We want to launch a robot vacuum and mop with a dock that looks after it, sold from our own web shop to households with pets, children and a mix of hard floor and rugs. People should forget about it for weeks. The dock charges the robot, empties its dust, refills its water, and washes the mop cloths at 60 °C or hotter and dries them. It's a premium product, so it can cost a bit more where the owner notices, but not elsewhere. Plan for 100,000 sets a year.

The robot has to get under furniture with 125 mm of clearance, drive through a 400 mm gap and cross an 18 mm door threshold. It should mop right up to the skirting board, because a dry strip along the wall is what reviewers photograph. On rugs the wet cloths must stay at least 8 mm above the floor it stands on. We'll advertise 16 kPa of suction on the robot, 19 kPa for the emptying, and three hours on a charge at the quietest setting. The dock stands in a hallway: at most 450 mm wide, 500 deep and 520 high, ramp included. It needs room for 2.5 litres of dust, 3 litres of clean water and 2.5 litres of dirty water. It plugs into an ordinary earthed 230 V socket, draws no more than 1,100 W, and has to pass household safety approval with all that water inside.

Everything goes out by parcel, gets dropped on the way, and one person carries it upstairs, so keep the set within 16.5 kg. Returns would eat our margin. The usual causes are hair round the brush, blocked dust paths and smelly mops, so the owner must be able to clear those at home, and nobody should need training to put it back together.

---

**What the brief comes down to**

The hard cases are a thin robot that mops beyond its own side, a dock with mains parts below water tanks, and hair. I take the robot at about 3.6 kg (35 N), to be weighed.

**1. Robot outline: 350 mm rounded square, top at 93 mm**

The guide strip makes it 352 mm wide, which passes a 400 mm gap. A lidar turret brings the height to 110 mm. A camera alone would save those 17 mm but is poor in dark rooms, and the 125 mm limit leaves room for the turret. A front camera with two lamps sees small objects.

**2. Reaching the wall: one mop swings out**

Two 145 mm pads fit side by side at the rear. Drawn in, the right pad ends at x = 73 + 72.5 = 145.5 mm, 29.5 mm short of the robot's side. Fixed pads of 175 mm would cover the full width, but on the same centre line they would reach 7 mm in under the low front floor, and couldn't lift. So the right drive pivots 39.4° and puts the pad's edge at 186.5 mm, 11.5 mm beyond the side.

A spring pulls the arm out and lets it yield at a wall. A crank draws it in and stops on its dead centre, so the motor holds no load there.

**3. Lifting the mops without lift motors**

Forward rotation drives each stem through a cross pin. In reverse a roller clutch holds the stem, and the pin climbs a cam in the output gear by 13 mm. The floor takes up the first 3 mm, so the pad rises 10 mm clear. The price is that a pad can't scrub backward.

**4. One gear train, five drives**

Wheels, mops and side brush share three stages of 54:14 teeth, 57.4:1. That means one tool for the pinions and one for the intermediate gears of all five; only the output gears differ. Cases are PA6-GF30, to hold the gear centres; gears are acetal, the intermediate ones on steel pins.

| Axis | Needs | Has |
|---|---|---|
| Wheels | 7 N if both pads drag (2 × 5 N × 0.7) | 2 × 0.2 N m / 35 mm = 11.4 N rated; the 34 N peak is more than the tyres can grip |
| Mop spin | 5 N × 0.7 × 50 mm = 0.175 N m | 5 mN m × 57.4 × 0.7 = 0.2 N m |
| Mop swing | about 0.07 N m, estimated | 0.1 N m rated |
| Roller | carpet drag, to be tested | 10 mN m × 7.14 × 0.85 = 0.06 N m; 0.18 peak |
| Side brush | bristle drag, to be tested | 0.04 N m |
| Lidar | 0.5 mN m bearing drag | 0.5 × 4.67 = 2.3 mN m |

The wheel, mop and roller bearings are sealed. The lidar's is open, because rubbing seals would use up its small torque.

**5. Thresholds**

Each wheel arm swings 25° about its motor and drops the wheel 26 mm. Its spring gives 6.5 N at the tyre; a much stronger one would lift the roller off the floor. Two fins under the nose ramp up at 36° from 6.5 mm above the floor, so that they lift the nose before the small caster meets the edge.

With a full tank and lifted wet mops the robot would sit back on its tail. Two steel weights at the front, 0.35 kg together, keep the caster down.

**6. Hair**

The roller floats on two trunnions. Beside it a toothed blade strokes ±1.5 mm over a fixed comb. The comb's eight long fingers reach into slits in the vanes and lead hair to the teeth. The cutter motor gives 0.015 N m / 1.5 mm = 10 N. The guard unclips by two finger notches, and the roller tilts out of its tapered drive by hand.

**7. Dock: bay below, machinery between, tanks on top**

The tanks side by side take about 370 mm and the bag chamber 264 mm. On one level that is over 630 mm, against 450 allowed. Stacked, the dock is 395 wide, 437 deep with its ramp and 468 high.

The robot backs in until its wheels drop into cradles. Just before that, guide pins line up the refill nozzle; sprung contacts then charge it. Dust leaves through a soft boot, a duct in the base and a 32 mm pipe to the bag.

**8. Water over mains**

The tank well is one moulding without screw holes into the machinery except four, which have sealing washers. Its drain, the waste hose and the air pump's exhaust all end in the wash tray. The shells and frames round the machinery are ABS V0. The fan's housing is PC-ABS V0, which costs a little more but stands the motor's heat better. Round a mains fan that runs unattended, plain PA6-GF30 would go on burning once lit. The power unit is potted, and fan, heater and dryer each have a thermal fuse.

A 1,000 W heater warms 1,000 / (4.19 × 40) = 6 g/s from 20 to 60 °C, which suits two small jets. But water that leaves the heater at 60 °C reaches the cloths cooler, and fresh tap water at 10 °C would leave at only 50 °C. So the controller holds the wash pump to 1,000 / (4.19 × 60) = 4 g/s, which leaves at 70 °C even from a cold tank; a wash takes longer. From 20 °C the water reaches 80 °C, where the heater's thermostat cuts in. The loss on the way has to be measured with a cold tank; if it is over 10 °C, the flow must be lower still. Fan and heater each take 1,000 W, so the controller closes only one mains relay at a time.

**Bought parts**

Motors, blower, emptying fan, pumps, heater, dryer, power unit, battery, lidar head, camera, sensors, bearings, clutches, bags, screws and magnets.

**How the pieces are made**

- Injection moulding for nearly all structure: 100,000 a year pays for the tools. Most deep walls get 0.5 to 0.6° of draft, and edges where tool halves meet lean about 3°.
- ABS for covers, PC-ABS V0 for the chassis and the emptying fan's housing, clear PC for the bin, PP for the tray and the robot's tank.
- TPE moulded onto wheels, mop discs and brush guard, so that nothing peels off.
- Compression-moulded EPDM for fan mounts and boot; die-cut foam, cloth and emptying flap.
- Stamped bronze contacts and steel blades; cold-headed axles and stems; PVC pipe sawn to length.

**Leads and hoses**

Every motor and sensor plugs into one board in the robot. Leads to the arms, brush frame and swing have slack loops. Those to the top are long enough to plug in with it held 70 mm up. In the dock, the well's hoses and plug are joined through a rear hatch.

**Assembly**

1. Build the gear trains, brush, lidar and swing crank on the bench.
2. Fit brush and drives into the chassis, then wheel caps, springs, swing crank, blower, tank and board.
3. Lay in the bumper's guide strip and the camera, plug in, screw on the top, then fit bumper, battery and bottom cover.
4. Add what the owner removes last: roller, guard, caster, side brush, discs, bin and lid.
5. Dock: base, liner, shelf with machinery, frame, bag housing with fan, shell, tank well, hatch; then bag, tray, ramp and tanks.

For a blocked duct, the base plate comes off with ten screws. The riser can then be rodded from below, and the bag pipe from the chamber; taking the pipes out of their rubber sleeves means opening the tower.

**Check against the brief**

The model that follows doesn't yet have the higher mop lift that I ask for, and that holds up its release.

| Target | Verdict |
|---|---|
| 125 mm clearance | Met: 110 mm |
| 400 mm gap | Met: 352 mm, bristles aside |
| 18 mm threshold | To be tested. The floor (12 mm up) and the lifted pads (10 mm) can rest on the edge, which leaves the wheels less than 2 × 6.5 = 13 N of load for grip, as their springs slacken when they drop; whether that pulls the robot over must be worked out first |
| Mop to the wall | Met along a wall on its right: the pad reaches 11.5 mm past the robot's side |
| Cloths 8 mm up | Not met: 10 mm nominally, but play in the swing pivot and the stem can take about 2 mm at the pad's edge, and a wet cloth droops. The cam must lift higher by that droop, which is to be tested, and 1 mm to spare. The lifted discs already end 0.5 mm under their drives, so the drives, the robot's top and the dock's bay must rise too; both height limits leave room for it |
| 16 and 19 kPa | Ratings of the bought fans; to be tested installed |
| Three hours, quiet | To be tested: 75 Wh / 3 h allows 25 W on average |
| Dock size | Met: 395 × 437 × 468 mm; about 482 deep with the cord's bend |
| 2.5 l dust | Met: the bag fills 3 l |
| 3 l clean, 2.5 l dirty | Met: about 3.9 and 2.9 l |
| Weeks without attention | Not shown: over two weeks the dirty tank allows 2.9 / 14 = 0.2 l a day, about 50 s of washing at 4 g/s. The water per wash must be settled; if it takes more, the tanks must grow or the buyer be asked about emptying them sooner |
| 60 °C wash | To be tested at the cloths: at 4 g/s, water from a cold tank leaves the heater at 70 °C, which allows a loss of 10 °C on the way |
| Drying the cloths | To be tested: the dryer's heat evaporates about 60 W / 2,400 J/g = 0.025 g/s, or 90 g an hour; the water left in the cloths has to be weighed |
| 1,100 W | Not shown: the ratings give about 1,070 W, as the controller closes only one mains relay at a time, but the usual +5% on the heater makes it 1,120 W. Heater and fan must be ordered with 1,000 W as their upper limit, and the wash flow then set for the heater's lower limit |
| 16.5 kg | Estimated at 14.6 kg; to be weighed |
| Cleaning at home | Met for roller and pads, without tools; the duct needs a screwdriver. Lifting the tray out past its soft hoses is to be tested. Refitting by untrained owners to be tested |
| Approval, parcel drops | To be tested |
| Cost | Not costed |

**Weak spots I accept, except the last**

- The robot's own tank fills to only about 55 ml, so it returns to refill.
- Charging at 1 A takes over five hours.
- Drawn-in pads stand 9 mm proud of the rear corners, so the robot needs about 412 mm to turn on the spot.
- Tanks need some 140 mm of lift, with the raised handle 100 mm above them, so no low shelf may hang above the dock.
- The bellows between roller and bin may leak some air when the frame floats more than about 2°.
- In a drop, each 0.18 kg weight hangs on one screw, and the 1.25 kg emptying fan on its rubber mounts. These are the first places to look after drop tests. This one stays open: the screws' and mounts' hold must be worked out with the packaging before release.

design.py (build123d, millimetres) builds the pieces and their assembly, and ends with product, the parts list, where each made piece names the folder of its shop programs. Its other words: bodies: what moves as one, the first standing still; joins: how the copies of a body hold; joints: a tree, each at 0 in the pose drawn; stops: copies that meet at the end of a range; couples: gears, screws, belts and cables; followers: pushed along until they touch; springs: their two ends; cables: drawn only; order: each copy with the way it comes from, and how far; show: about six seconds of the product at work; bends: pressed aside as the other moves; yearly: how many are made in a year; spec: the ratings, loads, sizes and flows of such a product; drives: what moves each axis. Part 1 of 6:

FILE: design.py
"""Robot vacuum and mop with its washing dock. The robot's pieces are drawn as it stands on the floor: x to its right, y forward, z up."""
import math
from functools import cache

from build123d import *


def polar(r, degrees, centre=(0, 0)):
    return centre[0] + r * math.cos(math.radians(degrees)), centre[1] + r * math.sin(math.radians(degrees))


def both(*places):
    """Each place and its mirror image."""
    return [(s * p[0], *p[1:]) for p in places for s in (1, -1)]


# ---------------------------------------------------------------- sizes

WALL, DOCK_WALL, TANK_WALL, DRAFT = 2.0, 3.5, 3.2, 0.6
PLAY, BOND = 0.2, 0.1  # running fits between mouldings; glued and welded seats
LEAD = 0.4  # lead-in chamfers
COVE, DOCK_COVE = WALL / 2, DOCK_WALL / 2  # inside corners between moulded walls
SHUT_OFF = 3.0  # the lean of an edge along which a mould's halves meet
STRETCH = 0.978  # the bore of a soft ring, against its seat
SIDES = (1, -1)  # right, left
SMALL, SCREW, LARGE = 2.2, 2.9, 3.5  # thread-forming screws

# Motors: can, length, shaft, shaft length, screw spacing, screw
MOTOR_370 = (24.4, 31, 2, 7, 17, 3)
MOTOR_320 = (24.4, 18, 2, 7, 17, 3)
MOTOR_385 = (27.7, 38, 2.3, 16.7, 16, 2.5)
MOTOR_300 = (24.4, 12.5, 2, 7, 16, 2)
MOTOR_NOSE = 6.4
B686, B688, B684, B6803, B6804 = (6, 13, 5), (8, 16, 5), (4, 9, 4), (17, 26, 5), (20, 32, 7)

# Three-stage spur train of the wheels, mops and side brush, along x from the motor, with z from its face
MODULE, PINION, GEAR, SHIFT, BACKLASH = 0.6, 14, 54, 0.3, 0.12
STAGE = MODULE * (PINION + GEAR) / 2
ARM = 3 * STAGE
GEAR_Z, GEAR_STEP, GEAR_WIDE, GEAR_LONG = 3.0, 5.5, 4.0, 10.5
OUT_Z = (13.5, 19.0)
PINION_SEAT, PINION_LONG = 4.4, 5.4
CASE_DEEP, CASE_R, CASE_NOSE_R = 20.0, 19.5, 14.5
CASE_SCREWS = [(7.5, 15), (51, -17), (7.5, -15), (51, 17)]
PIN_D, PIN_SEAT, PIN_BORE, PIN_LONG, PIN_Z = 3.0, 2.97, 3.15, 16.0, (0.9, 5.1)
N20_SHAFT, N20_SCREWS = 10.0, both((4.5, 0))

# Springs: wire, outer, active coils, free length, fitted length
WHEEL_SPRING = (0.9, 8, 28, 40, 51)  # 6.5 N at the tyre, so that the arm stays on its stop with the mops down
MOP_SPRING = (0.55, 7.6, 14, 46, 27)  # 4 N on the floor
SWING_SPRING = (0.6, 6, 38, 34, 47)  # 2.5 N swung out, 6.7 N drawn in
BUMPER_SPRING = (0.5, 6.5, 6, 21, 16)
CONTACT_SPRING = (0.5, 6, 7, 18, 15)  # 2.3 N with the robot docked
BLADE_SPRING = (0.4, 4, 7, 14, 9)  # 3.4 N on the blade

# The robot's plan is four flat arcs joined by four corner arcs
HALF, SIDE_R, CORNER_R = 175.0, 492.0, 118.0
FLOOR, REAR_FLOOR, SEAM_Z, DECK, TOP, TURRET_TOP = 12.0, 22.0, 26.0, 89.0, 93.0, 110.0
CEILING = DECK - WALL
WALL_END, BUMPER_END, BUMPER_TOP, STEP_Y = 18.0, 32.0, DECK + 0.6, -24.0
FRONT_INSET, PANEL_INSET, BUMPER_TRAVEL = 10.0, 12.5, 3.0
LIDAR, TURRET_D, COLLAR_D = (0, 66), 74.0, 91.0
BUTTON, BUTTON_SIZE, KEY_X = (0, 140), (41, 16), 10.0
CAMERA_Z, LAMP_X = 57.5, 27.0
CONTACT_X, CONTACT_Z, CONTACT_SIZE, PORT_Z, GUIDE_X = 58.0, 76.0, (20, 8), 63.0, 21.0
CONTACT_THICK, CONTACT_LEG, CONTACT_PEG, CONTACT_HOLES, CONTACT_FACE = 0.4, 6.0, 1.5, both((7, 0)), -171.4
CONTACT_RIBS, CONTACT_RIB = (-3, 0, 3), (0.6, 3.0, 0.3)
GUIDE_SLOT = 3.0  # the guide pins' holes reach so much lower, as the robot comes in with its tail high
WALL_SENSOR, SPEAKER = (4, 55), (2, 55)
FRAME_SCREWS = both((87, 66), (36, 131), (112, -128), (40, -148))
PANEL_SCREWS = both((110, 88), (58, 138))
KEY_SCREWS = both((27, BUTTON[1]))
LID_MAGNETS = both((120, 48), (85, -125))
BUMPER_PEGS, BUMPER_SPRINGS = both((145, 95)), both((72, 78))
CLIFF_SENSORS = both((33, 143), (164, 4))
WEIGHTS, WEIGHT_SIZE, WEIGHT_TOP = both((108, 112)), (8.5, 32, 30), CEILING - 1.5
CARPET_SENSOR, BUMPER_EYES, DROP_EYE, EYE_D = (-70, 126), both((85, 60)), (141, 32), 6.0

WHEEL_R, TYRE_WIDE, AXLE_Y, ARM_X, WHEEL_DROP = 35.0, 20.0, 8.0, 131.0, 25.0
PIVOT_Y, BARREL_D, BARREL_LONG, HORN = AXLE_Y + ARM, 29.0, 32.0, 30.0
HORN_AT = polar(HORN, 90 + WHEEL_DROP, (PIVOT_Y, WHEEL_R))
SPRING_X, SPRING_ANCHOR = ARM_X + CASE_DEEP - 1.5, HORN_AT[0] - 4 - WHEEL_SPRING[4]
WELL_X, WELL_Y, SADDLE_X = (107.5, 156.0), (-29.0, 51.0), (100.5, 130.8)
CAP_SCREWS = [(95.5, 88), (126, -35.5), (162.5, -20)]
CASTER, CASTER_TRAIL, CASTER_R, CASTER_ROOF, CASTER_WELL = (0, 132), 7.0, 13.0, 34.0, 47.4
FIN_X, FIN_TOP, FIN_RAMP = 13.5, REAR_FLOOR + 0.5, ((153.0, 6.5), (173.0, 21.0))

MOP_IN, MOP_OUT, PAD_R, DISC_R, RIM_R, PAD_THICK = (73, -104), (114, -99), 72.5, 58.0, 66.0, 6.0
SWING = 2 * math.degrees(math.asin(math.dist(MOP_IN, MOP_OUT) / 2 / ARM))
SWING_OUT = math.degrees(math.atan2(MOP_OUT[1] - MOP_IN[1], MOP_OUT[0] - MOP_IN[0])) - 90 + SWING / 2
SWING_PIVOT = polar(-ARM, SWING_OUT, MOP_OUT)
MOP_FACE, MOP_SEAT, RAMP_TURN, RAMP_Z = 52.0, 26.0, 125.0, 28.7
MOP_LIFT, MOP_PRESS, HUB_SINK = 13.0, 3.0, 2.0  # the floor takes up the first 3 mm of the stroke
STEM_D, STEM_Z, STEM_HEX, CROSS_PIN_Z = 6.0, (-1.0, MOP_FACE + MOP_PRESS - PAD_THICK - WALL + HUB_SINK), 5.0, RAMP_Z - 1.2
CAM_R, CLUTCH, SLIDER_D, LIFT_EYE = (5.2, 7.1), (STEM_D, 10, 8), 13.6, 8.0
SLIDER_TOP = STEM_Z[0] - WALL
GUIDE_TOP = SLIDER_TOP - MOP_LIFT - 0.5
PILE, BACKING, PAD_HOLE = 4.2, 1.0, 28.0  # the rest of the pad's thickness is the hook tape
SWING_EAR, BRACKET_Z, BRACKET_SCREWS = (25, -25), 57.0, [(66, -29.5), (143, -72)]
CRANK_PIN_D, CRANK_REACH, CRANK_THROW, CRANK_FACE = 6.0, 24.0, 12.0, 62.4
DRIPS, OVERFLOW = both((88, -131)), (-104, -92)

# Side brush
SIDE_BRUSH, SIDE_HEADING, SIDE_FACE, TUFT_REACH, TUFT_ANGLE = (112, 108), -27.0, 41.0, 76.0, 98.0
SIDE_HUB, SIDE_ARM_Z = (6.5, 11.5), 8.0

# Main brush
ROLLER, ROLLER_R, ROLLER_HALF, CORE_D, TROUGH_HALF = (AXLE_Y, 18.0), 18.0, 81.0, 18.0, 83.0
BRUSH_PIVOT, BRUSH_RISE, FLANGE_Z, VANE_R, KEY_HIGH = (54.0, 35.0), 6.0, 9.0, 18.8, 0.7
BRUSH_TEETH, BRUSH_SLOPE = (18, 60, 14, 30), 75.0
BRUSH_IDLER = MODULE * sum(BRUSH_TEETH[:2]) / 2
BRUSH_SPAN = BRUSH_IDLER + MODULE * sum(BRUSH_TEETH[2:]) / 2
BRUSH_CASE_DEEP, BRUSH_LID_SCREWS = 18.0, [(-2, 13.6), (-2, -13.6), (BRUSH_IDLER, 22)]
BRUSH_CASE_SCREWS = [(-15.5, 14.5), (34.5, 14.5)]
OUTLET_HALF, OUTLET_Z = 30.0, (33.0, 49.0)
BELLOWS_COLLAR, BELLOWS_FOLD = 2.0, 0.9  # in a grade of 50 Shore A
LIP_THICK, LIP_FOOT, LIP_GAP = 1.0, 3.5, 0.5
LATCHES = both((74, AXLE_Y - 22.9), (74, AXLE_Y + 22.9))
RETAINERS = both((75, 61.4))
SKID, SKIDS = ((45.0, FLANGE_Z - 3.5), (59.0, FLOOR + 0.6)), [(-55, 55), (80.2, 94), (-94, -80.2)]
ROLLER_TILT, FINGERS, FINGER_TIP = 7.0, range(-56, 57, 16), 19.5
CUTTER_HALF, CUTTER_Y, CUTTER_THICK, CUTTER_PITCH, CUTTER_THROW = 64.0, (25.0, 45.0), 0.5, 4.0, 1.5
CUTTER_SCREWS, CUTTER_SPRINGS, CUTTER_CRANK, CUTTER_FACE, BLADE_Z = both((36, 38)), both((24, 35)), (54, 39), 22.0, FLANGE_Z - 0.8

# Bin, blower, water, battery and board
BIN_HALF, BIN_Y, BIN_Z, FILTER_HALF, EMPTYING_PORT = 51.0, (-85.0, -25.0), (24.0, 86.0), 41.0, (-14, 14, -47, -34)
FLAP_SCREWS, FLAP_SEAT, SNOUT_MOUTH, BIN_HOOK = both((9, -52)), BIN_Z[0] - 1.25, (-17, 17, -48, -31), (-63, -47, 76)
INLET_STUDS, INLET_FLAP = both((18, 67)), (-31, 31, 34, 71)
BLOWER_Z, BLOWER_D, BLOWER_Y, MOUNT_D = 55.0, 50.0, (-153.0, -103.0), 56.0
TANK_PLAN, TANK_TOP, TANK_SCREWS, TANK_BARBS = (-156, -114, -95, -41), 59.0, [(-135, -102), (-107.5, -70)], [(-124, -84), (-146, -84), (-124, -60)]
NIPPLE, DOCK_NIPPLE, WASTE_NIPPLE = 3.5, 4.6, 6.6  # for silicone hose of 3 x 5, 4 x 6 and 6 x 8
PUMP, PUMP_SIZE, TANK_VENT, TANK_PROBE = (-66, -146), (20, 36, NIPPLE), (-135, -52), (-145, -64)
SLEEVE_HIGH = (10.0, 18.0)  # the rubber round the robot's pump, and round the dock's
BATTERY_SIZE, BATTERY_Y, BATTERY_PLUG_X, COVER_SCREWS = (136, 38, 38), 83.0, -59.0, both((75.5, 74), (75.5, 90))
BATTERY_PLAY, BATTERY_ROOF = 0.9, FLOOR + WALL + BATTERY_SIZE[2] + 0.5  # the draft leaves 0.5 a side at the roof
BOARD_SIZE, BOARD_Y, BOARD_Z, BOARD_SCREWS = (150, 74), 86.0, 58.0, both((62, 56), (42, 115))

# Lidar
LIDAR_PLATE, LIDAR_SCREWS, LIDAR_MOTOR_X = 78.0, [polar(41.5, a) for a in (60, 180, 300)], 54.0
PULLEY_D, BELT_Z, BELT_THICK = (56.0, 12.0), (82.4, 85.4), 0.8

# Sockets on the main board: place, angle, pins
SOCKETS = {
    "battery": ((-69, 84), 90, 3), "left wheel": ((-69, 104), 90, 6), "right wheel": ((69, 104), 90, 6), "swing": ((69, 86), 90, 6), "cutter": ((69, 70), 90, 2),
    "left mop": ((-38, 54), 0, 6), "pump": ((-24, 54), 0, 2), "roller": ((-12, 54), 0, 2), "top sensors": ((6, 54), 0, 5), "right mop": ((26, 54), 0, 6), "charge": ((40, 54), 0, 2),
    "blower": ((-50, 64), 0, 4), "rear sensors": ((-31, 64), 0, 5), "side brush": ((66, 118), 0, 2), "speaker": ((-66, 118), 0, 2),
    "front sensors": ((-26, 118), 0, 7), "camera": ((-7, 118), 0, 6), "keys": ((8, 118), 0, 4), "lidar": ((24, 118), 0, 6),
}

# The dock, with its front at y = 0
DOCK_HALF, DOCK_REAR, DOCK_R, DOCK_TOP, DOCK_DRAFT = 197.5, 305.0, 55.0, 468.0, 0.55
RAMP_FRONT, RAMP_END, RAMP_LIP, BAY_FLOOR = -132.0, 38.0, 2.5, 20.0
TRACK_X, RAMP_PEGS, RAMP_HOLES = (106.0, 152.0), both((60, 31)), both((186, 22))
CRADLE, CRADLE_X, HUMP, HUMP_FRONT = (42.0, 17.0), (105.0, 133.0), (36.0, 13.5), -100.0
BAR_END, DETENT = 19.0, 0.5  # from the bars the wheels run level, so that the guide pins meet their holes
PLINTH, SHELL_FOOT, SHELL_FRONT, GROOVE_INSET = 54.0, 66.0, 59.0, 7.0
BAY_HALF, BAY_FRONT, BAY_REAR, BAY_R, BAY_ROOF = 180.0, 118.0, 232.0, 95.0, 130.0
SHELF, PANEL_Z, BAND_Z, FRAME_INSET, LIGHT_HALF = 140.0, (148.0, 407.0), 428.0, 14.0, 40.0
NOTCH = ((165.0, DOCK_TOP - DOCK_WALL), (181.0, 442.0))
BASINS, BASIN_R, TRAY_FLOOR = both((73, 154)), 76.0, 6.0
WASH_RING, WASH_EYE, WASH_Z, TEETH_R = (68.0, 73.2), 22.0, (-5.0, -2.5, 0.5), (15.0, 19.0)
FLOAT, FLOAT_SIZE, STRAINER_TOP = (-17, 218), (3.6, 10, 9), 33.0
SWITCH_SIZE, TRAY_SWITCH_SEAT = (14, 4.8, 2), TRAY_FLOOR - 1.3  # the tray's switch lies under the float, in the basin's underside
LEAD_HOLE, LEAD_HOLE_D, LEAD_COLLAR = (FLOAT[0], 243), 9.5, BAY_FLOOR + 3  # its plug passes, and spills don't
PLATE_SCREWS, PLATE_SEAT, SEAL_STRIP = both((24, 81), (125, 81), (147, 198), (120, 241), (70, 264)), 3.2, (2.0, 1.4)  # the strip is free, then squeezed
BEACON_Z, JETS, JET_DEEP = 105.0, both((62, 46)), 8.7
BEACON_SIZE, BEACON_PLAY = (73.9, 18.9), (0.5, 0.3)
DOCK_PORT, BOOT_MOUTH, CONTACT_REACH = (-13, 13, 79.5, 95.5), (-20, 20, 77.5, 101), 5.0
WELL_PLAN, WELL_FLOOR, HANDLE_PIVOT, TANK_RIM = (187.0, 94.0, 297.0), 335.0, (190.0, 457.0), 462.0
STANDPIPES, PORT_FOOT, FEET = [(32, 268), (70, 268)], WELL_FLOOR - 21, both((140, 87), (60, 287))
TANK_OUTLET, WELL_DRAIN, TANK_MAGNET, WELL_SOCKET, PIPE_TOP, HOOD = (-32, 268), (0, 284), (100, 244), (52, 288), 452.0, (26, 440)
SWITCH_SEAT = WELL_FLOOR - DOCK_WALL + 0.5  # a recess under the well locates the waste tank's switch
RIVET, RIVET_SINK = (3.0, 5.0, 7.5), 1.2  # shank, shoulder, head
HATCH, HATCH_THICK, HATCH_SCREWS = (0, 130, 212, 312), 2.5, [(x, z) for x in (10, 120) for z in (222, 302)]
LEVEL_SENSORS, SEAL_GAP, SEAL_WIDE = ((95, 436), (-110, 240)), 2.0, 3.0
LINER_SCREWS, SHELF_SCREWS, POSTS = both((143, 230), (92, 243)), both((150, 135), (60, 212)), both((156, 150), (156, 238))
FRONT_SCREWS, REAR_SCREWS = both((100, 152), (100, 396)), both((110, 154), (110, 322))
PANEL_MAGNETS, BAND_PEGS = both((124, 158), (124, 385)), both((40, 7.5), (130, 7.5))
PEG_D, PEG_TRAVEL = 4.0, 1.0  # the band's first peg locates it, and the others have so far to go each way in their slots
CHAMBER, CHAMBER_REAR, BAG_EYE, COVER_EYE, FILTER_SIZE = (-132, 132, 175, 315), 130.0, (86, 280), (0, 326), (67, 6)
FAN, FAN_D, FAN_LONG, FAN_MOUNT_D = (-70, 245), 106.0, 112.0, 118.0
FAN_SCREWS = [(FAN[0] + a * 48, FAN[1] + b * 48) for a in SIDES for b in SIDES]
RISER, PIPE_D, PIPE_WALL, PIPE_Z, ELBOW_REACH, PIPE_GRIP = (108, 268), 32.0, 1.8, 262.0, 18.0, 12.0
DRYER_Y, DRYER_DUCT_SCREWS, DRYER_SCREWS = 269.0, both((42, 262)), both((42, 280))
DOCK_BOARD, DOCK_BOARD_SIZE, DOCK_BOARD_SCREWS = (-88, 190), (100, 60), [(a * 45, b * 25) for a in SIDES for b in SIDES]
SUPPLY, HEATER, DOCK_PUMPS, CORD = (-5, 180), (40, 180), [(84, 165), (122, 200)], (-60, 160)
DOCK_PUMP_SIZE, HEATER_NIPPLES, SHELF_SEAT = (28, 66, DOCK_NIPPLE), [(0, -24), (7, 24), (-7, 24)], SHELF + DOCK_WALL - 1.2
UNIT_SCREWS = [(x, y + s * 42) for x, y in (SUPPLY, HEATER) for s in SIDES]
HOSE_HOLES = [(76, 280), (57, 274), (76, 262), (60, 244), (44, 244), (26, 243), (-20, 243), (-60, 262)]
DOCK_SOCKETS = {
    "supply": ((44, 0), 90, 6), "contacts": ((26, 25), 0, 2), "water pump": ((15, 24), 0, 3), "air pump": ((4, 24), 0, 2), "dryer": ((-10, 24), 0, 4), "beacon": ((-26, 24), 0, 4),
    "light": ((-20, -24), 0, 2), "chamber": ((-32, -24), 0, 4), "levels": ((10, -24), 0, 5), "tray": ((-44, 2), 90, 3),
}

# The robot backs in until its wheels drop into their cradles. Its caster then stands on the ramp's hump
PITCH = math.asin((CRADLE[1] - HUMP[1]) / (CASTER[1] + CASTER_TRAIL - AXLE_Y))
DOCK_CONTACT_Z, NOZZLE_Z, SNOUT_Z = (round(CRADLE[1] + z + (AXLE_Y - y) * math.sin(PITCH)) for y, z in ((-HALF, CONTACT_Z), (-HALF, PORT_Z), (SNOUT_MOUTH[2], FLOOR)))
WASHBOARD = Pos(0, BASINS[0][1], CRADLE[1] + (BASINS[0][1] - CRADLE[0]) * math.tan(PITCH)) * Rot(math.degrees(PITCH), 0, 0)  # the plane on which the docked robot stands

LEAN, YAW, STANDS_AT = 11.5, -3.5, (305.0, -59.0, 173.55)


# ---------------------------------------------------------------- sketches and features

ALONG_X = Plane.YZ  # sketch in y and z, heights along x
ALONG_Y = Plane.XZ  # sketch in x and z, heights along y


def rect(x0, x1, y0, y1, r=0.0):
    with BuildSketch() as s:
        with Locations(((x0 + x1) / 2, (y0 + y1) / 2)):
            RectangleRounded(abs(x1 - x0), abs(y1 - y0), r) if r else Rectangle(abs(x1 - x0), abs(y1 - y0))
    return s.sketch


def centred(wide, high, r=0.0):
    return rect(-wide / 2, wide / 2, -high / 2, high / 2, r)


def disc(d, *places):
    with BuildSketch() as s:
        with Locations(*[tuple(p[:2]) for p in places or [(0, 0)]]):
            Circle(d / 2)
    return s.sketch


def slot(a, b, width):
    with BuildSketch() as s:
        SlotCenterPoint(((a[0] + b[0]) / 2, (a[1] + b[1]) / 2), b, width)
    return s.sketch


def poly(*corners):
    """A polygon; a corner (x, y, r) is rounded."""
    turn = sum(a[0] * b[1] - a[1] * b[0] for a, b in zip(corners, corners[1:] + corners[:1]))
    with BuildSketch() as s:
        Polygon(*[c[:2] for c in (corners if turn > 0 else corners[::-1])], align=None)
        for c in corners:
            if len(c) > 2:
                fillet(s.vertices().sort_by_distance((c[0], c[1], 0))[0], c[2])
    return s.sketch


def belt(*wheels):
    """The outline of a belt laid round circles (x, y, r), anticlockwise."""
    runs = []
    for a, b in zip(wheels, wheels[1:] + wheels[:1]):
        runs.append(math.degrees(math.atan2(b[1] - a[1], b[0] - a[0]) - math.acos((a[2] - b[2]) / math.dist(a[:2], b[:2]))))
    with BuildSketch() as s:
        with BuildLine():
            for k, (a, b) in enumerate(zip(wheels, wheels[1:] + wheels[:1])):
                CenterArc(a[:2], a[2], runs[k - 1], (runs[k] - runs[k - 1]) % 360)
                Line(polar(a[2], runs[k], a), polar(b[2], runs[k], b))
        make_face()
    return s.sketch


def merged(*shapes, less=(), within=None):
    with BuildSketch() as s:
        for shape in shapes:
            add(shape)
        for shape in less:
            add(shape, mode=Mode.SUBTRACT)
        if within:
            add(within, mode=Mode.INTERSECT)
    return s.sketch


def hexagon(flats):
    with BuildSketch() as s:
        RegularPolygon(flats / 2, 6, major_radius=False)
    return s.sketch


def prism(sketch, start, end, on=Plane.XY, draft=DRAFT, nose=0.0):
    """The sketch extruded from start to end. It has its size at start and narrows by the draft; walls to 3 mm need none. nose: the radius round its end."""
    solids = []
    for face in sketch.faces():
        face = face if face.normal_at().Z > 0 else -face
        way = -1 if on is ALONG_Y else 1
        foot = on.offset(way * start)
        solid = Solid.extrude(face.moved(foot.location), on.z_dir * (way * (end - start)))
        if draft and abs(end - start) > 3.001:
            flanks = [f for f in solid.faces() if abs(f.normal_at().dot(on.z_dir)) < 0.5]
            solid = solid.draft(flanks, Plane(foot.origin, z_dir=on.z_dir * (way * (end - start))), draft)
        if nose:
            solid = solid.fillet(nose, solid.faces().sort_by(Axis(foot.origin, on.z_dir * (way * (end - start))))[-1].edges())
        solids.append(solid)
    return Compound(solids)


def pad(sketch, start, end, on=Plane.XY, draft=DRAFT, nose=0.0):
    add(prism(sketch, start, end, on, draft, nose))


def pocket(sketch, start, end, on=Plane.XY, draft=DRAFT, nose=0.0):
    add(prism(sketch, start, end, on, draft, nose), mode=Mode.SUBTRACT)


def cove(r, *points):
    """Rounds the inside corners that pass these points, as far as each runs on smoothly."""
    boxes = [(edge, edge.bounding_box(optimal=False)) for edge in edges()]
    around = lambda point: [edge for edge, box in boxes if all(low - 2 < c < high + 2 for low, c, high in zip(box.min, point, box.max))]
    fillet([min(around(point), key=lambda edge: edge.distance_to(point)) for point in points], r)


def rooted(sketch, foot, top, r=COVE, nose=0.0):
    """Walls that stand on a floor at foot, with a fillet round their roots."""
    floor = Solid.make_box(1000, 1000, 4, Plane((-500, -500, foot if top < foot else foot - 4)))
    whole = floor.fuse(prism(sketch, foot, top, nose=nose)).solid()
    roots = whole.edges().filter_by(lambda edge: edge.length < 1000 and all(abs((edge @ at).Z - foot) < 0.01 for at in (0, 1)))
    return whole.fillet(r, roots) - floor


def keep(sketch, start, end, on=Plane.XY, draft=DRAFT):
    add(prism(sketch, start, end, on, draft), mode=Mode.INTERSECT)


def bore(d, places, start, end, on=Plane.XY):
    """Pin holes and seats, which have no draft."""
    pocket(disc(d, *places), start, end, on, 0)


def seat(d, places, mouth, floor, on=Plane.XY, lead=LEAD):
    """A bore with a lead-in chamfer at its mouth."""
    bore(d, places, mouth, floor, on)
    way = -1 if on is ALONG_Y else 1
    for place in places:
        inward = Plane(on.from_local_coords((*place, way * mouth)), z_dir=on.z_dir * (way * (floor - mouth)))
        add(Solid.make_cone(d / 2 + lead, d / 2 - 0.1, lead + 0.1, inward), mode=Mode.SUBTRACT)


def turned(*corners, at=(0, 0), mode=Mode.ADD):
    """A half section (r, z) revolved about z."""
    add(Solid.revolve(poly(*corners).face().moved(Plane.XZ.location), 360, Axis.Z).moved(Pos(*at[:2])), mode=mode)


def barbs(places, foot, tip, through=None, d=NIPPLE):
    """Hose nipples from foot to tip, each with a lead-in and a barb, bored from through."""
    back = lambda far: tip - math.copysign(far, tip - foot)
    root, barb = d / 2 + (abs(tip - foot) - 3.6) * 0.013, d / 2 + min(0.04 * d, 0.2)
    for place in places:
        turned((0, foot), (root, foot), (d / 2, back(3.6)), (barb, back(3)), (d / 2 - 0.2, tip), (0, tip), at=place)
    if through is not None:
        pocket(disc(d - 1.9, *places), through, tip)


def lofted(*rows, mode=Mode.ADD):
    """A ruled loft through (sketch, y) rows."""
    add(Solid.make_loft([s.face().outer_wire().moved(ALONG_Y.offset(-y).location) for s, y in rows], ruled=True), mode=mode)


def bosses(places, foot, top, screw=SCREW, on=Plane.XY, deep=None):
    """Bosses from foot to top, cored from the top for a thread-forming screw."""
    pad(disc(2.2 * screw + abs(top - foot) * 0.021, *places), foot, top, on)
    pilots(places, top, top + math.copysign(deep or abs(top - foot), foot - top), screw, on)


def pilots(places, mouth, floor, screw=SCREW, on=Plane.XY):
    pocket(disc(round(0.8 * screw, 1), *places), mouth, floor, on)


def towers(places, foot, top, screw=SCREW):
    """Tall bosses, cored from under the floor at foot."""
    wide = 2.2 * screw + 1.4 + (top - foot) * 0.021
    add(rooted(disc(wide, *places), foot + WALL, top))
    pocket(disc(wide - 3.4, *places), foot - 1, top - 11)
    pilots(places, top, top - 9.5, screw)


def cups(places, mouth, seat, screw=SCREW, on=Plane.XY, tall=False):
    """Wells that sink a screw's head from mouth to seat, with a floor of one wall. Tall ones have a fillet round the root."""
    way, inner = math.copysign(1, seat - mouth), 1.9 * screw + 1 + abs(seat - mouth) * 0.021
    outside = disc(inner + 3.4, *places)
    add(rooted(outside, mouth + WALL, seat + WALL) if tall else prism(outside, mouth + way * 0.5, seat + way * WALL, on))
    pocket(disc(inner, *places), mouth - way * 0.1, seat, on)
    bore(screw + 0.4, places, seat, seat + way * WALL, on)


def gear(teeth, shift=0.0):
    """An involute gear of 20 degrees, with a tooth on +x."""
    pitch, angle = MODULE * teeth / 2, math.radians(20)
    base, tip, root = pitch * math.cos(angle), pitch + MODULE * (1 + shift), pitch - MODULE * (1.25 - shift)
    involute = lambda r: math.tan(math.acos(min(base / r, 1))) - math.acos(min(base / r, 1))
    half = lambda r: math.degrees((math.pi / 2 + 2 * shift * math.tan(angle) - BACKLASH / 2 / MODULE) / teeth + involute(pitch) - involute(r))
    radii, edges = (root, (max(root, base) + tip) / 2, tip), []
    for k in range(teeth):
        up, down = ([polar(r, 360 * k / teeth + way * half(r)) for r in radii] for way in (-1, 1))
        edges += [Edge.make_three_point_arc(*up), Edge.make_line(up[2], down[2]), Edge.make_three_point_arc(*down[::-1]), Edge.make_line(down[0], polar(root, 360 * (k + 1) / teeth - half(root)))]
    return Face(Wire(edges))


def spun(sketch, degrees, count=1):
    """The sketch turned about the origin, and repeated round it."""
    return merged(*[sketch.rotate(Axis.Z, degrees + 360 * k / count) for k in range(count)])


def mirrored(piece, about=Plane.YZ):
    with BuildPart() as p:
        add(piece)
        mirror(about=about, mode=Mode.REPLACE)
    return p.part


# ---------------------------------------------------------------- standard parts


def tapping_screw(d, length):
    """Pan head screw for plastics."""
    with BuildPart() as p:
        turned((0, -length), (0.1 * d, -length), (d / 2, 0.8 * d - length), (d / 2, 0), (0.95 * d, 0), (0.95 * d, 0.48 * d), (0.63 * d, 0.83 * d), (0, 0.83 * d))
        pocket(merged(rect(-0.45 * d, 0.45 * d, -0.1 * d, 0.1 * d), rect(-0.1 * d, 0.1 * d, -0.45 * d, 0.45 * d)), d, 0.4 * d, draft=0)
    return p.part


def pan_screw(d, length, head, high):
    """ISO 7045."""
    with BuildPart() as p:
        turned((0, -length), (0.38 * d, -length), (d / 2, 0.12 * d - length), (d / 2, 0), (head / 2, 0), (head / 2, 0.45 * high), (0.29 * head, high), (0, high))
    return p.part


def dowel(d, length, edge=0.3):
    """ISO 2338 pins and disc magnets."""
    with BuildPart() as p:
        turned((0, 0), (d / 2 - edge, 0), (d / 2, edge), (d / 2, length - edge), (d / 2 - edge, length), (0, length))
    return p.part


def spring_pin(d, length):
    """ISO 8752, a little over its size."""
    with BuildPart() as p:
        turned((0.3 * d, 0), (0.42 * d, 0), (0.52 * d, 0.4), (0.52 * d, length - 0.4), (0.42 * d, length), (0.3 * d, length))
        pocket(rect(-0.05 * d, 0.05 * d, 0, d), 0, length, draft=0)
    return p.part


def ring(inner, outer, high):
    with BuildPart() as p:
        turned((inner / 2, 0), (outer / 2, 0), (outer / 2, high), (inner / 2, high))
    return p.part


def bearing(size):
    """The inner and the outer ring of a sealed ball bearing (bore, outside, width)."""
    split = round(size[0] + 0.32 * (size[1] - size[0]), 1)
    return ring(size[0], split, size[2]), ring(split + 0.1, size[1], size[2])


def coil(spring):
    return ring(spring[1] - 2 * spring[0], spring[1], spring[4])


def motor_can(size):
    """A brushed motor (can, length, shaft, shaft length, screw spacing): its face at z = 0, its plug at the back."""
    with BuildPart() as p:
        pad(disc(size[0]), 0, -size[1], draft=0)
        pad(disc(MOTOR_NOSE), 0, 1.5)
        pad(rect(-9, -3, -6, 6), -size[1], -size[1] - 3)
        bore(size[2] + 0.06, [(0, 0)], 1.5, 2 - size[1])
        bore(size[5], [(0, s * size[4] / 2) for s in SIDES], 0, -4)
    return p.part


def motor_shaft(size):
    """Its shaft, knurled at the end."""
    with BuildPart() as p:
        r, foot, tip = size[2] / 2, 2.05 - size[1], size[3]
        turned((0, foot), (r, foot), (r, tip - 0.3), (r - 0.3, tip), (0, tip))
    return p.part


def gear_motor():
    """N20 metal gear motor: its face at z = 0."""
    with BuildPart() as p:
        pad(rect(-6, 6, -5, 5), 0, -9, draft=0)
        pad(merged(disc(11.9), within=rect(-6, 6, -4.9, 4.9)), -9, -24, draft=0)
        pad(disc(4), 0, 0.7)
        bore(3.06, [(0, 0)], 0.7, -6)
        bore(1.6, N20_SCREWS, 0, -2.6)
    return p.part


def gear_motor_shaft():
    with BuildPart() as p:
        pad(disc(3), -5.95, 2, draft=0)
        pad(flatted(0), 2, N20_SHAFT, draft=0)
    return p.part


def flatted(tight):
    """The N20's D-shaft."""
    return merged(disc(3 - tight), within=rect(-2, 2, -2, 1 - tight / 2))


def unit(wide, long, high, r=0.8):
    """A bought unit in a plain case, standing on z = 0."""
    with BuildPart() as p:
        pad(rect(-wide / 2, wide / 2, -long / 2, long / 2, r), 0, high, draft=0)
    return p.part


# ---------------------------------------------------------------- gear train, shared by wheels, mops and side brush


def case_outline(inset=0.0):
    return belt((0, 0, CASE_NOSE_R - inset), (STAGE, 0, CASE_R - inset), (ARM, 0, CASE_R - inset), (STAGE, 0, CASE_R - inset))


def case_plan():
    return merged(case_outline(), disc(5.4, *CASE_SCREWS[::2]))


def wheel_of(teeth):
    """A driven gear: a gap faces the pinion on -x."""
    return gear(teeth, -SHIFT).rotate(Axis.Z, 180 / teeth)


def motor_seat(size):
    bore(MOTOR_NOSE + 0.1, [(0, 0)], 0, WALL)
    bore(size[5] + 0.2, [(0, s * size[4] / 2) for s in SIDES], 0, WALL)


def case_tub():
    """The tub, with the motor's seat, the screw bosses and the seats of both gear pins."""
    pad(case_plan(), CASE_DEEP, 0)
    pocket(merged(case_outline(WALL), less=[disc(5, *CASE_SCREWS)]), CASE_DEEP, WALL, nose=COVE)
    pilots(CASE_SCREWS, CASE_DEEP, CASE_DEEP - 9.5, SMALL)
    pocket(disc(1.8, *CASE_SCREWS), 0, 9)
    motor_seat(MOTOR_370)
    for k in (0, 1):
        pad(disc(6, ((k + 1) * STAGE, 0)), WALL, GEAR_Z + k * GEAR_STEP - PLAY)
        seat(PIN_SEAT, [((k + 1) * STAGE, 0)], GEAR_Z + k * GEAR_STEP - PLAY, PIN_Z[k], lead=0.3)


def lid_plate():
    """The lid, with a locating rib and the far seats of both gear pins."""
    pad(case_plan(), CASE_DEEP, CASE_DEEP + WALL)
    pad(merged(case_outline(WALL + 0.1), less=[case_outline(WALL + 1.3), disc(5.4, *CASE_SCREWS)]), CASE_DEEP, CASE_DEEP - 0.7)
    bore(SMALL + 0.3, CASE_SCREWS, CASE_DEEP, CASE_DEEP + WALL)
    for k in (0, 1):
        end = GEAR_Z + k * GEAR_STEP + GEAR_LONG + PLAY
        pad(disc(6, ((k + 1) * STAGE, 0)), CASE_DEEP, end)
        seat(PIN_D + 0.05, [((k + 1) * STAGE, 0)], end, PIN_Z[k] + PIN_LONG + 0.05)


def make_gear():
    with BuildPart() as p:
        pad(wheel_of(GEAR), 0, GEAR_WIDE, draft=0)
        pocket(merged(disc(27), less=[disc(7)]), 0, GEAR_WIDE - WALL)
        pad(gear(PINION, SHIFT), GEAR_WIDE, GEAR_LONG, draft=0)
        bore(PIN_BORE, [(0, 0)], 0, GEAR_LONG)
    return p.part


def make_pinion(teeth=PINION, shaft=MOTOR_370[2]):
    """It is pressed on until the shaft's end meets the floor of its bore."""
    with BuildPart() as p:
        pad(gear(teeth, SHIFT), 0, PINION_LONG, draft=0)
        seat(shaft - 0.06, [(0, 0)], 0, PINION_SEAT)
    return p.part


def output_wheel(hub):
    pad(wheel_of(GEAR), *OUT_Z, draft=0)
    pocket(merged(disc(27), less=[disc(hub)]), OUT_Z[0], OUT_Z[0] + 3)


# ---------------------------------------------------------------- wheel modules


@cache
def make_right_wheel_arm():
    """The gear case is the arm. It swings on the barrel round its motor, and the spring pulls on its horn."""
    with BuildPart() as p:
        case_tub()
        pad(merged(belt((0, -HORN, 4), (0, -11, 7)), less=[case_outline(1)]), CASE_DEEP, CASE_DEEP - 3)
        bore(2.5, [(0, -HORN)], CASE_DEEP, CASE_DEEP - 3)
        pad(merged(disc(BARREL_D - 0.5), less=[disc(MOTOR_370[0] + 0.2)]), 0, -BARREL_LONG)
        pad(disc(B686[1] + 4, (ARM, 0)), 0, -4)
        seat(B686[1] - 0.05, [(ARM, 0)], -4, 1)
        bore(B686[1] - 2.5, [(ARM, 0)], 1, WALL)
    return p.part


def make_left_wheel_arm():
    return mirrored(make_right_wheel_arm(), Plane.XZ)


def make_wheel_arm_lid():
    with BuildPart() as p:
        lid_plate()
        pad(disc(13, (ARM, 0)), CASE_DEEP, OUT_Z[1] + PLAY)
        bore(9 + PLAY, [(ARM, 0)], OUT_Z[1], CASE_DEEP + WALL)
    return p.part


def make_axle_gear():
    with BuildPart() as p:
        output_wheel(9)
        pad(disc(9), OUT_Z[1], CASE_DEEP + WALL)
        seat(AXLE_PROFILE[-2][0] * 2 - 0.08, [(0, 0)], OUT_Z[0], CASE_DEEP + WALL)
    return p.part


AXLE_PROFILE = [(0, -20), (4.3, -20), (4.5, -19.8), (4.5, -18), (3, -18), (3, 13), (2.75, 13.5), (2.75, 21.5), (0, 21.5)]


def make_axle():
    """Knurled where the wheel and the gear sit."""
    with BuildPart() as p:
        turned(*AXLE_PROFILE)
    return p.part


@cache
def make_wheel():
    with BuildPart() as p:
        turned((2.96, -12), (3.02, -18), (4.9, -18), (5, -13, COVE), (29, -13, COVE), (29.1, -22), (30.9, -22), (31, -12), (30.9, -2), (29.1, -2),
               (29, -11, COVE), (11.1, -11, COVE), (11, -1.5), (9.3, -1.5), (9.2, -11, COVE), (5, -11, COVE), (4.9, -5), (4, -5), (4, -4), (3.04, -4))
        pad(spun(rect(4.5, 29.5, -0.7, 0.7), 0, 6), -13, -16)
    return p.part


def make_tyre():
    """Two staggered rows of lugs, moulded over the wheel."""
    with BuildPart() as p:
        pad(disc(2 * WHEEL_R - 4.4), -2, -2 - TYRE_WIDE, draft=0)
        lug = merged(rect(31, WHEEL_R + 1, -3.9, 3.9), within=disc(2 * WHEEL_R))
        pad(spun(lug, 0, 16), -2 - TYRE_WIDE / 2, -2, draft=0)
        pad(spun(lug, 360 / 32, 16), -2 - TYRE_WIDE / 2, -2 - TYRE_WIDE, draft=0)
        turned((0, -22), (30.9, -22), (31, -12), (30.9, -2), (0, -2), mode=Mode.SUBTRACT)
    return p.part


def saddle_box(start, end):
    """Half of the box in whose end walls the arm's barrel turns."""
    pad(rect(*SADDLE_X, WELL_Y[1] + 1, PIVOT_Y + 17.3), start, end)
    pocket(rect(SADDLE_X[0] + 3, SADDLE_X[1] - 3, PIVOT_Y - 15, PIVOT_Y + 15, 1.5), WHEEL_R, end - WALL if end > WHEEL_R else start + WALL, nose=COVE)
    for x0, d in ((SADDLE_X[0] - 1, BARREL_D - 0.85), (SADDLE_X[1] - 4, BARREL_D - 0.3)):
        bore(d, [(PIVOT_Y, WHEEL_R)], x0, x0 + 5, ALONG_X)


@cache
def cap_corner():
    """The open corner of the cap, in which the arm swings."""
    return prism(rect(ARM_X - 1.3, WELL_X[1] + 9, WELL_Y[1] - 7.5, PIVOT_Y + 25), WHEEL_R, WHEEL_R + CASE_R + 0.6, draft=SHUT_OFF)


def make_right_wheel_cap():
    """It roofs the wheel, stops the arm at running height, shuts the saddles and anchors the spring."""
    x0, x1, y0, y1, roof = *WELL_X, *WELL_Y, WHEEL_R + CASE_R
    with BuildPart() as p:
        pad(rect(x0 - WALL, ARM_X + WALL, y0 - WALL, y1 + WALL, 3), WHEEL_R, 2 * WHEEL_R + 4)
        pad(rect(ARM_X - 5, x1 + WALL, y0 - WALL, y1 - 6), WHEEL_R, roof + WALL)
        pad(merged(disc(8, *CAP_SCREWS), rect(CAP_SCREWS[0][0], 103, PIVOT_Y + 14.6, PIVOT_Y + 19), slot(CAP_SCREWS[1], (126, y0), 7.9), slot(CAP_SCREWS[2], (x1, -20), 7.9)), WHEEL_R, WHEEL_R + WALL)
        saddle_box(WHEEL_R, WHEEL_R + 17.5)
        pocket(rect(x0, ARM_X, y0, y1, 1.5), WHEEL_R, 2 * WHEEL_R + WALL)
        pocket(rect(ARM_X - 3, x1, y0, y1 - 2), WHEEL_R, roof)
        add(cap_corner(), mode=Mode.SUBTRACT)
        bore(SCREW + 0.4, CAP_SCREWS, WHEEL_R, WHEEL_R + WALL)
        bore(EYE_D + BOND, [DROP_EYE], roof, roof + WALL)
        x, y, z = SPRING_X, SPRING_ANCHOR, HORN_AT[1]
        pad(merged(rect(x - 4.5, x + 4.5, y - 2.2, y + 0.04), rect(x - 0.9, x + 0.9, y - 12, y - 1)), roof + WALL, z + 5)
        pocket(rect(x - 3.5, x - 1.9, y - 3, y + 1), z + 5, z)
    return p.part


def make_left_wheel_cap():
    return mirrored(make_right_wheel_cap())


# ---------------------------------------------------------------- caster


def make_caster_fork():
    with BuildPart() as p:
        pad(disc(42), 28, 30)
        pad(disc(9.5), 30, CASTER_ROOF - 0.1)
        pad(merged(disc(42), less=[disc(38)], within=rect(-22, 22, -6, 22)), 28, 14)
        pad(merged(*[rect(s * 9.4, s * 12.6, -15, 3) for s in SIDES]), 28, 8)
        for y, way in ((-15.1, 1), (3.1, -1)):
            pocket(poly((y, 7.9), (y + way * 5, 7.9), (y, 13)), -13, 13, ALONG_X, 0)
        seat(4.95, [(0, 0)], 28, CASTER_ROOF)
        bore(PIN_D - 0.05, [(-CASTER_TRAIL, CASTER_R)], -13, 13, ALONG_X)
    return p.part


def make_caster_wheel():
    with BuildPart() as p:
        turned((1.6, 0), (1.69, -9.2), (3.4, -9.2), (3.5, -1), (10.4, -1), (10.5, -8.5), (12.2, -8.5), (CASTER_R, 0), (12.2, 8.5), (10.5, 8.5), (10.4, 1), (3.5, 1), (3.4, 9.2), (1.69, 9.2))
    return p.part


CLIP_Z, CLIP_WIDE, CLIP_CORD = 46.1, 1.2, 0.8
CASTER_STEM_PROFILE = [(0, 26.5), (3.8, 26.5), (4, 26.7), (4, 28), (2.5, 28), (2.5, CLIP_Z), (2, CLIP_Z), (2, CLIP_Z + CLIP_WIDE), (2.5, CLIP_Z + CLIP_WIDE), (2.5, 48.7), (2.2, 49), (0, 49)]


def make_caster_stem():
    """The rubber ring in its groove snaps through the socket, so that the caster pulls out by hand."""
    with BuildPart() as p:
        turned(*CASTER_STEM_PROFILE)
    return p.part

CASTER_PIN_PROFILE = [(0, -13), (1.2, -13), (PIN_D / 2, -12.7), (PIN_D / 2, 12.6), (2.3, 12.6), (2.3, 13.4), (2, 13.7), (0, 13.7)]


def make_caster_pin():
    """Knurled under its head."""
    with BuildPart() as p:
        turned(*CASTER_PIN_PROFILE)
    return p.part


def o_ring(d, cord):
    with BuildPart() as p:
        Torus((d + cord) / 2, cord / 2)
    return p.part


# ---------------------------------------------------------------- mops


def slider_plan(grow, at=(0, 0)):
    """A round with two keys."""
    return merged(disc(SLIDER_D + 2 * grow), centred(2.4 + 2 * grow, SLIDER_D + 3 + 2 * grow)).moved(Pos(*at))


def make_mop_case():
    """The turret guides the lift slider and holds its spring; the collar round the motor is the swing's upper pivot."""
    top, mouth = SLIDER_TOP - MOP_SPRING[4], STEM_Z[0] + CLUTCH[2]
    with BuildPart() as p:
        case_tub()
        pad(merged(disc(BARREL_D - 0.5), less=[disc(MOTOR_370[0] + 0.2)]), 0, -8)
        pad(slider_plan(2.2, (ARM, 0)), 0, GUIDE_TOP - WALL)
        pad(disc(MOP_SPRING[1] + 4, (ARM, 0)), GUIDE_TOP - WALL, top - WALL)
        pad(slider_plan(2.2, (ARM, 0)), WALL, mouth)
        cove(COVE, *[(ARM + s * (SLIDER_D / 2 + 2.2), 0, z) for s in SIDES for z in (0, WALL)])
        pocket(slider_plan(0.35, (ARM, 0)), mouth, GUIDE_TOP)
        pocket(disc(MOP_SPRING[1] + 0.6, (ARM, 0)), GUIDE_TOP, top)
    return p.part


def make_lift_slider():
    """It rides on the stem's end under the spring, and is keyed in the turret. Its clutch lets the stem run free forward, and holds it in reverse."""
    mouth = STEM_Z[0] + CLUTCH[2]
    with BuildPart() as p:
        pad(slider_plan(0.05), mouth, SLIDER_TOP)
        seat(CLUTCH[1] - 0.2, [(0, 0)], mouth, STEM_Z[0])
        seat(3.88, [(0, 0)], SLIDER_TOP, STEM_Z[0], lead=0.2)
    return p.part


def make_mop_lid(swings=False):
    with BuildPart() as p:
        lid_plate()
        pad(disc(B6803[1] + 4, (ARM, 0)), CASE_DEEP + WALL, MOP_FACE - REAR_FLOOR - WALL - PLAY)
        seat(B6803[1] - 0.05, [(ARM, 0)], CASE_DEEP, MOP_SEAT)
        bore(B6803[1] - 2.5, [(ARM, 0)], MOP_SEAT, MOP_SEAT + 3)
        if swings:
            pad(disc(8.4), CASE_DEEP + WALL, CASE_DEEP + 5)
            pad(disc(8.4), CASE_DEEP, CASE_DEEP - 0.7)
            bore(4 + PLAY, [(0, 0)], CASE_DEEP + 0.8, CASE_DEEP + 5)
            pad(slot((SWING_EAR[0], -CASE_R + 2), SWING_EAR, 7), CASE_DEEP, CASE_DEEP + WALL)
            pad(disc(3.2, SWING_EAR), CASE_DEEP, CASE_DEEP - 8)
    return p.part


@cache
def make_right_lift_sleeve():
    """Output gear and greased two-start lift cam. Forward, two walls drive the ends of the stem's cross pin, which floats up and down them; in reverse the clutch holds the stem, and the pin climbs the ramps."""
    lead, (inner, outer), r, foot = MOP_LIFT * 360 / RAMP_TURN, CAM_R, B6803[0] / 2, RAMP_Z + 1.3
    with BuildPart() as p:
        output_wheel(2 * outer + 4)
        turned((5, OUT_Z[1]), (r + 1.3, OUT_Z[1]), (r + 1.2, 21), (r + 0.045, 21), (r - 0.04, foot - LEAD), (r - LEAD, foot), (0, foot), (0, RAMP_Z), (5, RAMP_Z))
        pocket(disc(2 * outer + 0.3), OUT_Z[0], RAMP_Z)
        rise = lead * (RAMP_TURN + 12) / 360
        edges = [Edge.make_helix(lead, rise, r, (0, 0, RAMP_Z + 0.1), (0, 0, -1), lefthand=True) for r in (inner - 0.7, outer + 0.6)]
        edges = [e.rotate(Axis.Z, 3.5 - math.degrees(math.atan2((e @ 0).Y, (e @ 0).X))) for e in edges]
        ramp = Solid.extrude(Face.make_surface_from_curves(*edges), (0, 0, rise + 1)) & prism(disc(30), OUT_Z[0], RAMP_Z + 0.5, draft=0)
        add([ramp.rotate(Axis.Z, turn) for turn in (0, 180)])
        stop = poly((-3, 1.05), (-12, 1.05), *[polar(1.05, RAMP_TURN + 90, polar(far, RAMP_TURN)) for far in (12, 3)])
        pad(spun(merged(disc(2 * outer + 1.4), less=[disc(2 * inner - 1.7)], within=stop), 0, 2), RAMP_Z + 0.2, OUT_Z[0])
        pocket(disc(2 * inner), OUT_Z[0], RAMP_Z)
        bore(STEM_D + PLAY, [(0, 0)], RAMP_Z - 0.5, RAMP_Z + 1.5)
    return p.part


def make_left_lift_sleeve():
    return mirrored(make_right_lift_sleeve(), Plane.XZ)


def make_mop_stem():
    with BuildPart() as p:
        pad(disc(STEM_D), STEM_Z[0], STEM_Z[1] - 6, draft=0)
        pad(hexagon(STEM_HEX), STEM_Z[1] - 6, STEM_Z[1], draft=0)
        bore(2, [(0, CROSS_PIN_Z)], -4, 4, ALONG_X)
    return p.part


def disc_windows():
    """The water drips through them onto the pad."""
    return merged(disc(2 * DISC_R - 23), less=[disc(44), *[spun(rect(0, DISC_R, -2, 2), a, 6) for a in (-27, -47)]])


@cache
def make_mop_disc():
    """A magnet under the hexagon socket holds it on the stem."""
    face = PAD_THICK + WALL
    with BuildPart() as p:
        pad(disc(2 * DISC_R), PAD_THICK, face)
        pad(merged(disc(2 * DISC_R - 4), less=[disc(2 * DISC_R - 21)]), face, face + 1)
        pocket(disc_windows(), PAD_THICK, face)
        socket = face - HUB_SINK
        pad(disc(10), face, socket + 5.5)
        pad(disc(10), PAD_THICK, socket - 3.5)
        pocket(hexagon(STEM_HEX + 0.22), socket + 5.5, socket)
        bore(6.02, [(0, 0)], socket - 3.5, socket)
    return p.part


def make_disc_rim():
    """Moulded over the disc's edge. Two rows of slots let the soft rim give way at a wall."""
    with BuildPart() as p:
        pad(merged(disc(2 * RIM_R), less=[disc(2 * DISC_R - 4)]), PAD_THICK, PAD_THICK + 3)
        bore(2 * DISC_R, [(0, 0)], PAD_THICK, PAD_THICK + WALL)
        for r, turn in ((DISC_R + 2.2, 0), (DISC_R + 5.3, 6)):
            pocket(spun(rect(r - 0.65, r + 0.65, -4.6, 4.6), turn, 30), PAD_THICK + 3, PAD_THICK)
    return p.part


PAD_OUTLINE = [polar(PAD_R - (0, 1.4, 0.4, 1.8)[k % 4], 360 * k / 120) for k in range(120)]


def make_mop_pad():
    with BuildPart() as p:
        pad(merged(poly(*PAD_OUTLINE), less=[disc(PAD_HOLE)]), 0, PILE, draft=0)
    return p.part


def make_pad_backing():
    """Loop cloth, sewn to the pile round both edges. It peels off the disc's hook tape for washing."""
    return ring(PAD_HOLE, 2 * RIM_R, BACKING)


def make_hook_tape():
    # Self-adhesive, and open under the disc's windows
    with BuildPart() as p:
        pad(merged(disc(2 * DISC_R - 2), less=[disc(PAD_HOLE), disc_windows()]), 0, PAD_THICK - PILE - BACKING)
    return p.part


# Drawn in, the crank stands on its dead centre, square to the arm's flank, and the spring puts no torque on the motor
FLANK = CASE_R - 0.1 + CRANK_PIN_D / 2
CRANK = polar(FLANK + CRANK_THROW, SWING_OUT - SWING + 90, polar(CRANK_REACH, SWING_OUT - SWING, SWING_PIVOT))
CRANK_RISE = FLANK + CRANK_REACH * math.sin(math.radians(SWING)) - (FLANK + CRANK_THROW) * math.cos(math.radians(SWING))
CRANK_ANGLE = SWING_OUT + 90 - math.degrees(math.acos(CRANK_RISE / CRANK_THROW))
CRANK_TURN = CRANK_ANGLE - (SWING_OUT - SWING - 90)
SWING_PEG = polar(-SWING_EAR[1], SWING_OUT + 90, polar(SWING_EAR[0], SWING_OUT, SWING_PIVOT))
SWING_PULL = 27.0
SWING_ANCHOR = polar(SWING_SPRING[4] + 3.2, SWING_PULL, SWING_PEG)
SWING_EYES = [polar(10.7, CRANK_ANGLE - turn, CRANK) for turn in (0, CRANK_TURN)]


def make_swing_crank():
    with BuildPart() as p:
        pad(belt((0, 0, 4.5), (CRANK_THROW, 0, 3.6)), MOP_FACE + 0.6, MOP_FACE + 3.6)
        pad(disc(7), MOP_FACE + 3.6, CRANK_FACE - WALL - 1.6)
        pad(disc(CRANK_PIN_D + 0.1, (CRANK_THROW, 0)), MOP_FACE + 0.6, MOP_FACE - 8)
        pocket(disc(2.6, (CRANK_THROW, 0)), MOP_FACE + 3.6, MOP_FACE - 6)
        pocket(flatted(0.08), CRANK_FACE, MOP_FACE, draft=0)
    return p.part


def gear_motor_seat(at, foot, face):
    """A hollow plinth, to which an N20 is screwed from inside."""
    pad(disc(16.8, at), foot + 0.5, face)
    pocket(disc(13.2, at), foot, face - WALL)
    bore(4 + PLAY, [at], face, face - WALL)
    bore(1.8, [(at[0] + x, at[1]) for x, _ in N20_SCREWS], face, face - WALL)


def make_swing_bracket():
    with BuildPart() as p:
        pad(merged(disc(36, SWING_PIVOT), slot(BRACKET_SCREWS[0], SWING_PIVOT, 9), slot(SWING_PIVOT, CRANK, 22), *[slot(CRANK, place, 9) for place in SWING_EYES], slot(CRANK, BRACKET_SCREWS[1], 12)), BRACKET_Z, BRACKET_Z + WALL)
        pad(disc(BARREL_D + 3.2, SWING_PIVOT), BRACKET_Z, MOP_FACE + PLAY)
        pocket(disc(BARREL_D - 0.25, SWING_PIVOT), MOP_FACE, BRACKET_Z + WALL)
        gear_motor_seat(CRANK, BRACKET_Z, CRANK_FACE)
        bore(SCREW + 0.4, BRACKET_SCREWS, BRACKET_Z, BRACKET_Z + WALL)
        bore(2.5, SWING_EYES, BRACKET_Z, BRACKET_Z + WALL)
    return p.part


# ---------------------------------------------------------------- side brush


def make_side_case():
    with BuildPart() as p:
        case_tub()
        pad(disc(6, (ARM, 0)), WALL, OUT_Z[0] - PLAY)
        seat(PIN_SEAT, [(ARM, 0)], OUT_Z[0] - PLAY, PIN_Z[1])
    return p.part


def make_side_lid():
    with BuildPart() as p:
        lid_plate()
        pad(disc(11, (ARM, 0)), OUT_Z[1] + PLAY, CASE_DEEP)
        pad(disc(11, (ARM, 0)), CASE_DEEP + WALL, CASE_DEEP + WALL + 3)
        bore(7.5 + PLAY, [(ARM, 0)], OUT_Z[1], CASE_DEEP + WALL + 3)
    return p.part


def make_side_gear():
    with BuildPart() as p:
        output_wheel(7.5)
        pad(disc(7.55), OUT_Z[1], SIDE_FACE - SIDE_HUB[1])
        pad(rect(-2.5, 2.5, -2.5, 2.5), SIDE_FACE - SIDE_HUB[1], SIDE_FACE - SIDE_ARM_Z)
        bore(PIN_BORE, [(0, 0)], OUT_Z[0], 22)
        pilots([(0, 0)], SIDE_FACE - SIDE_ARM_Z, SIDE_FACE - SIDE_ARM_Z - 9, SMALL)
    return p.part
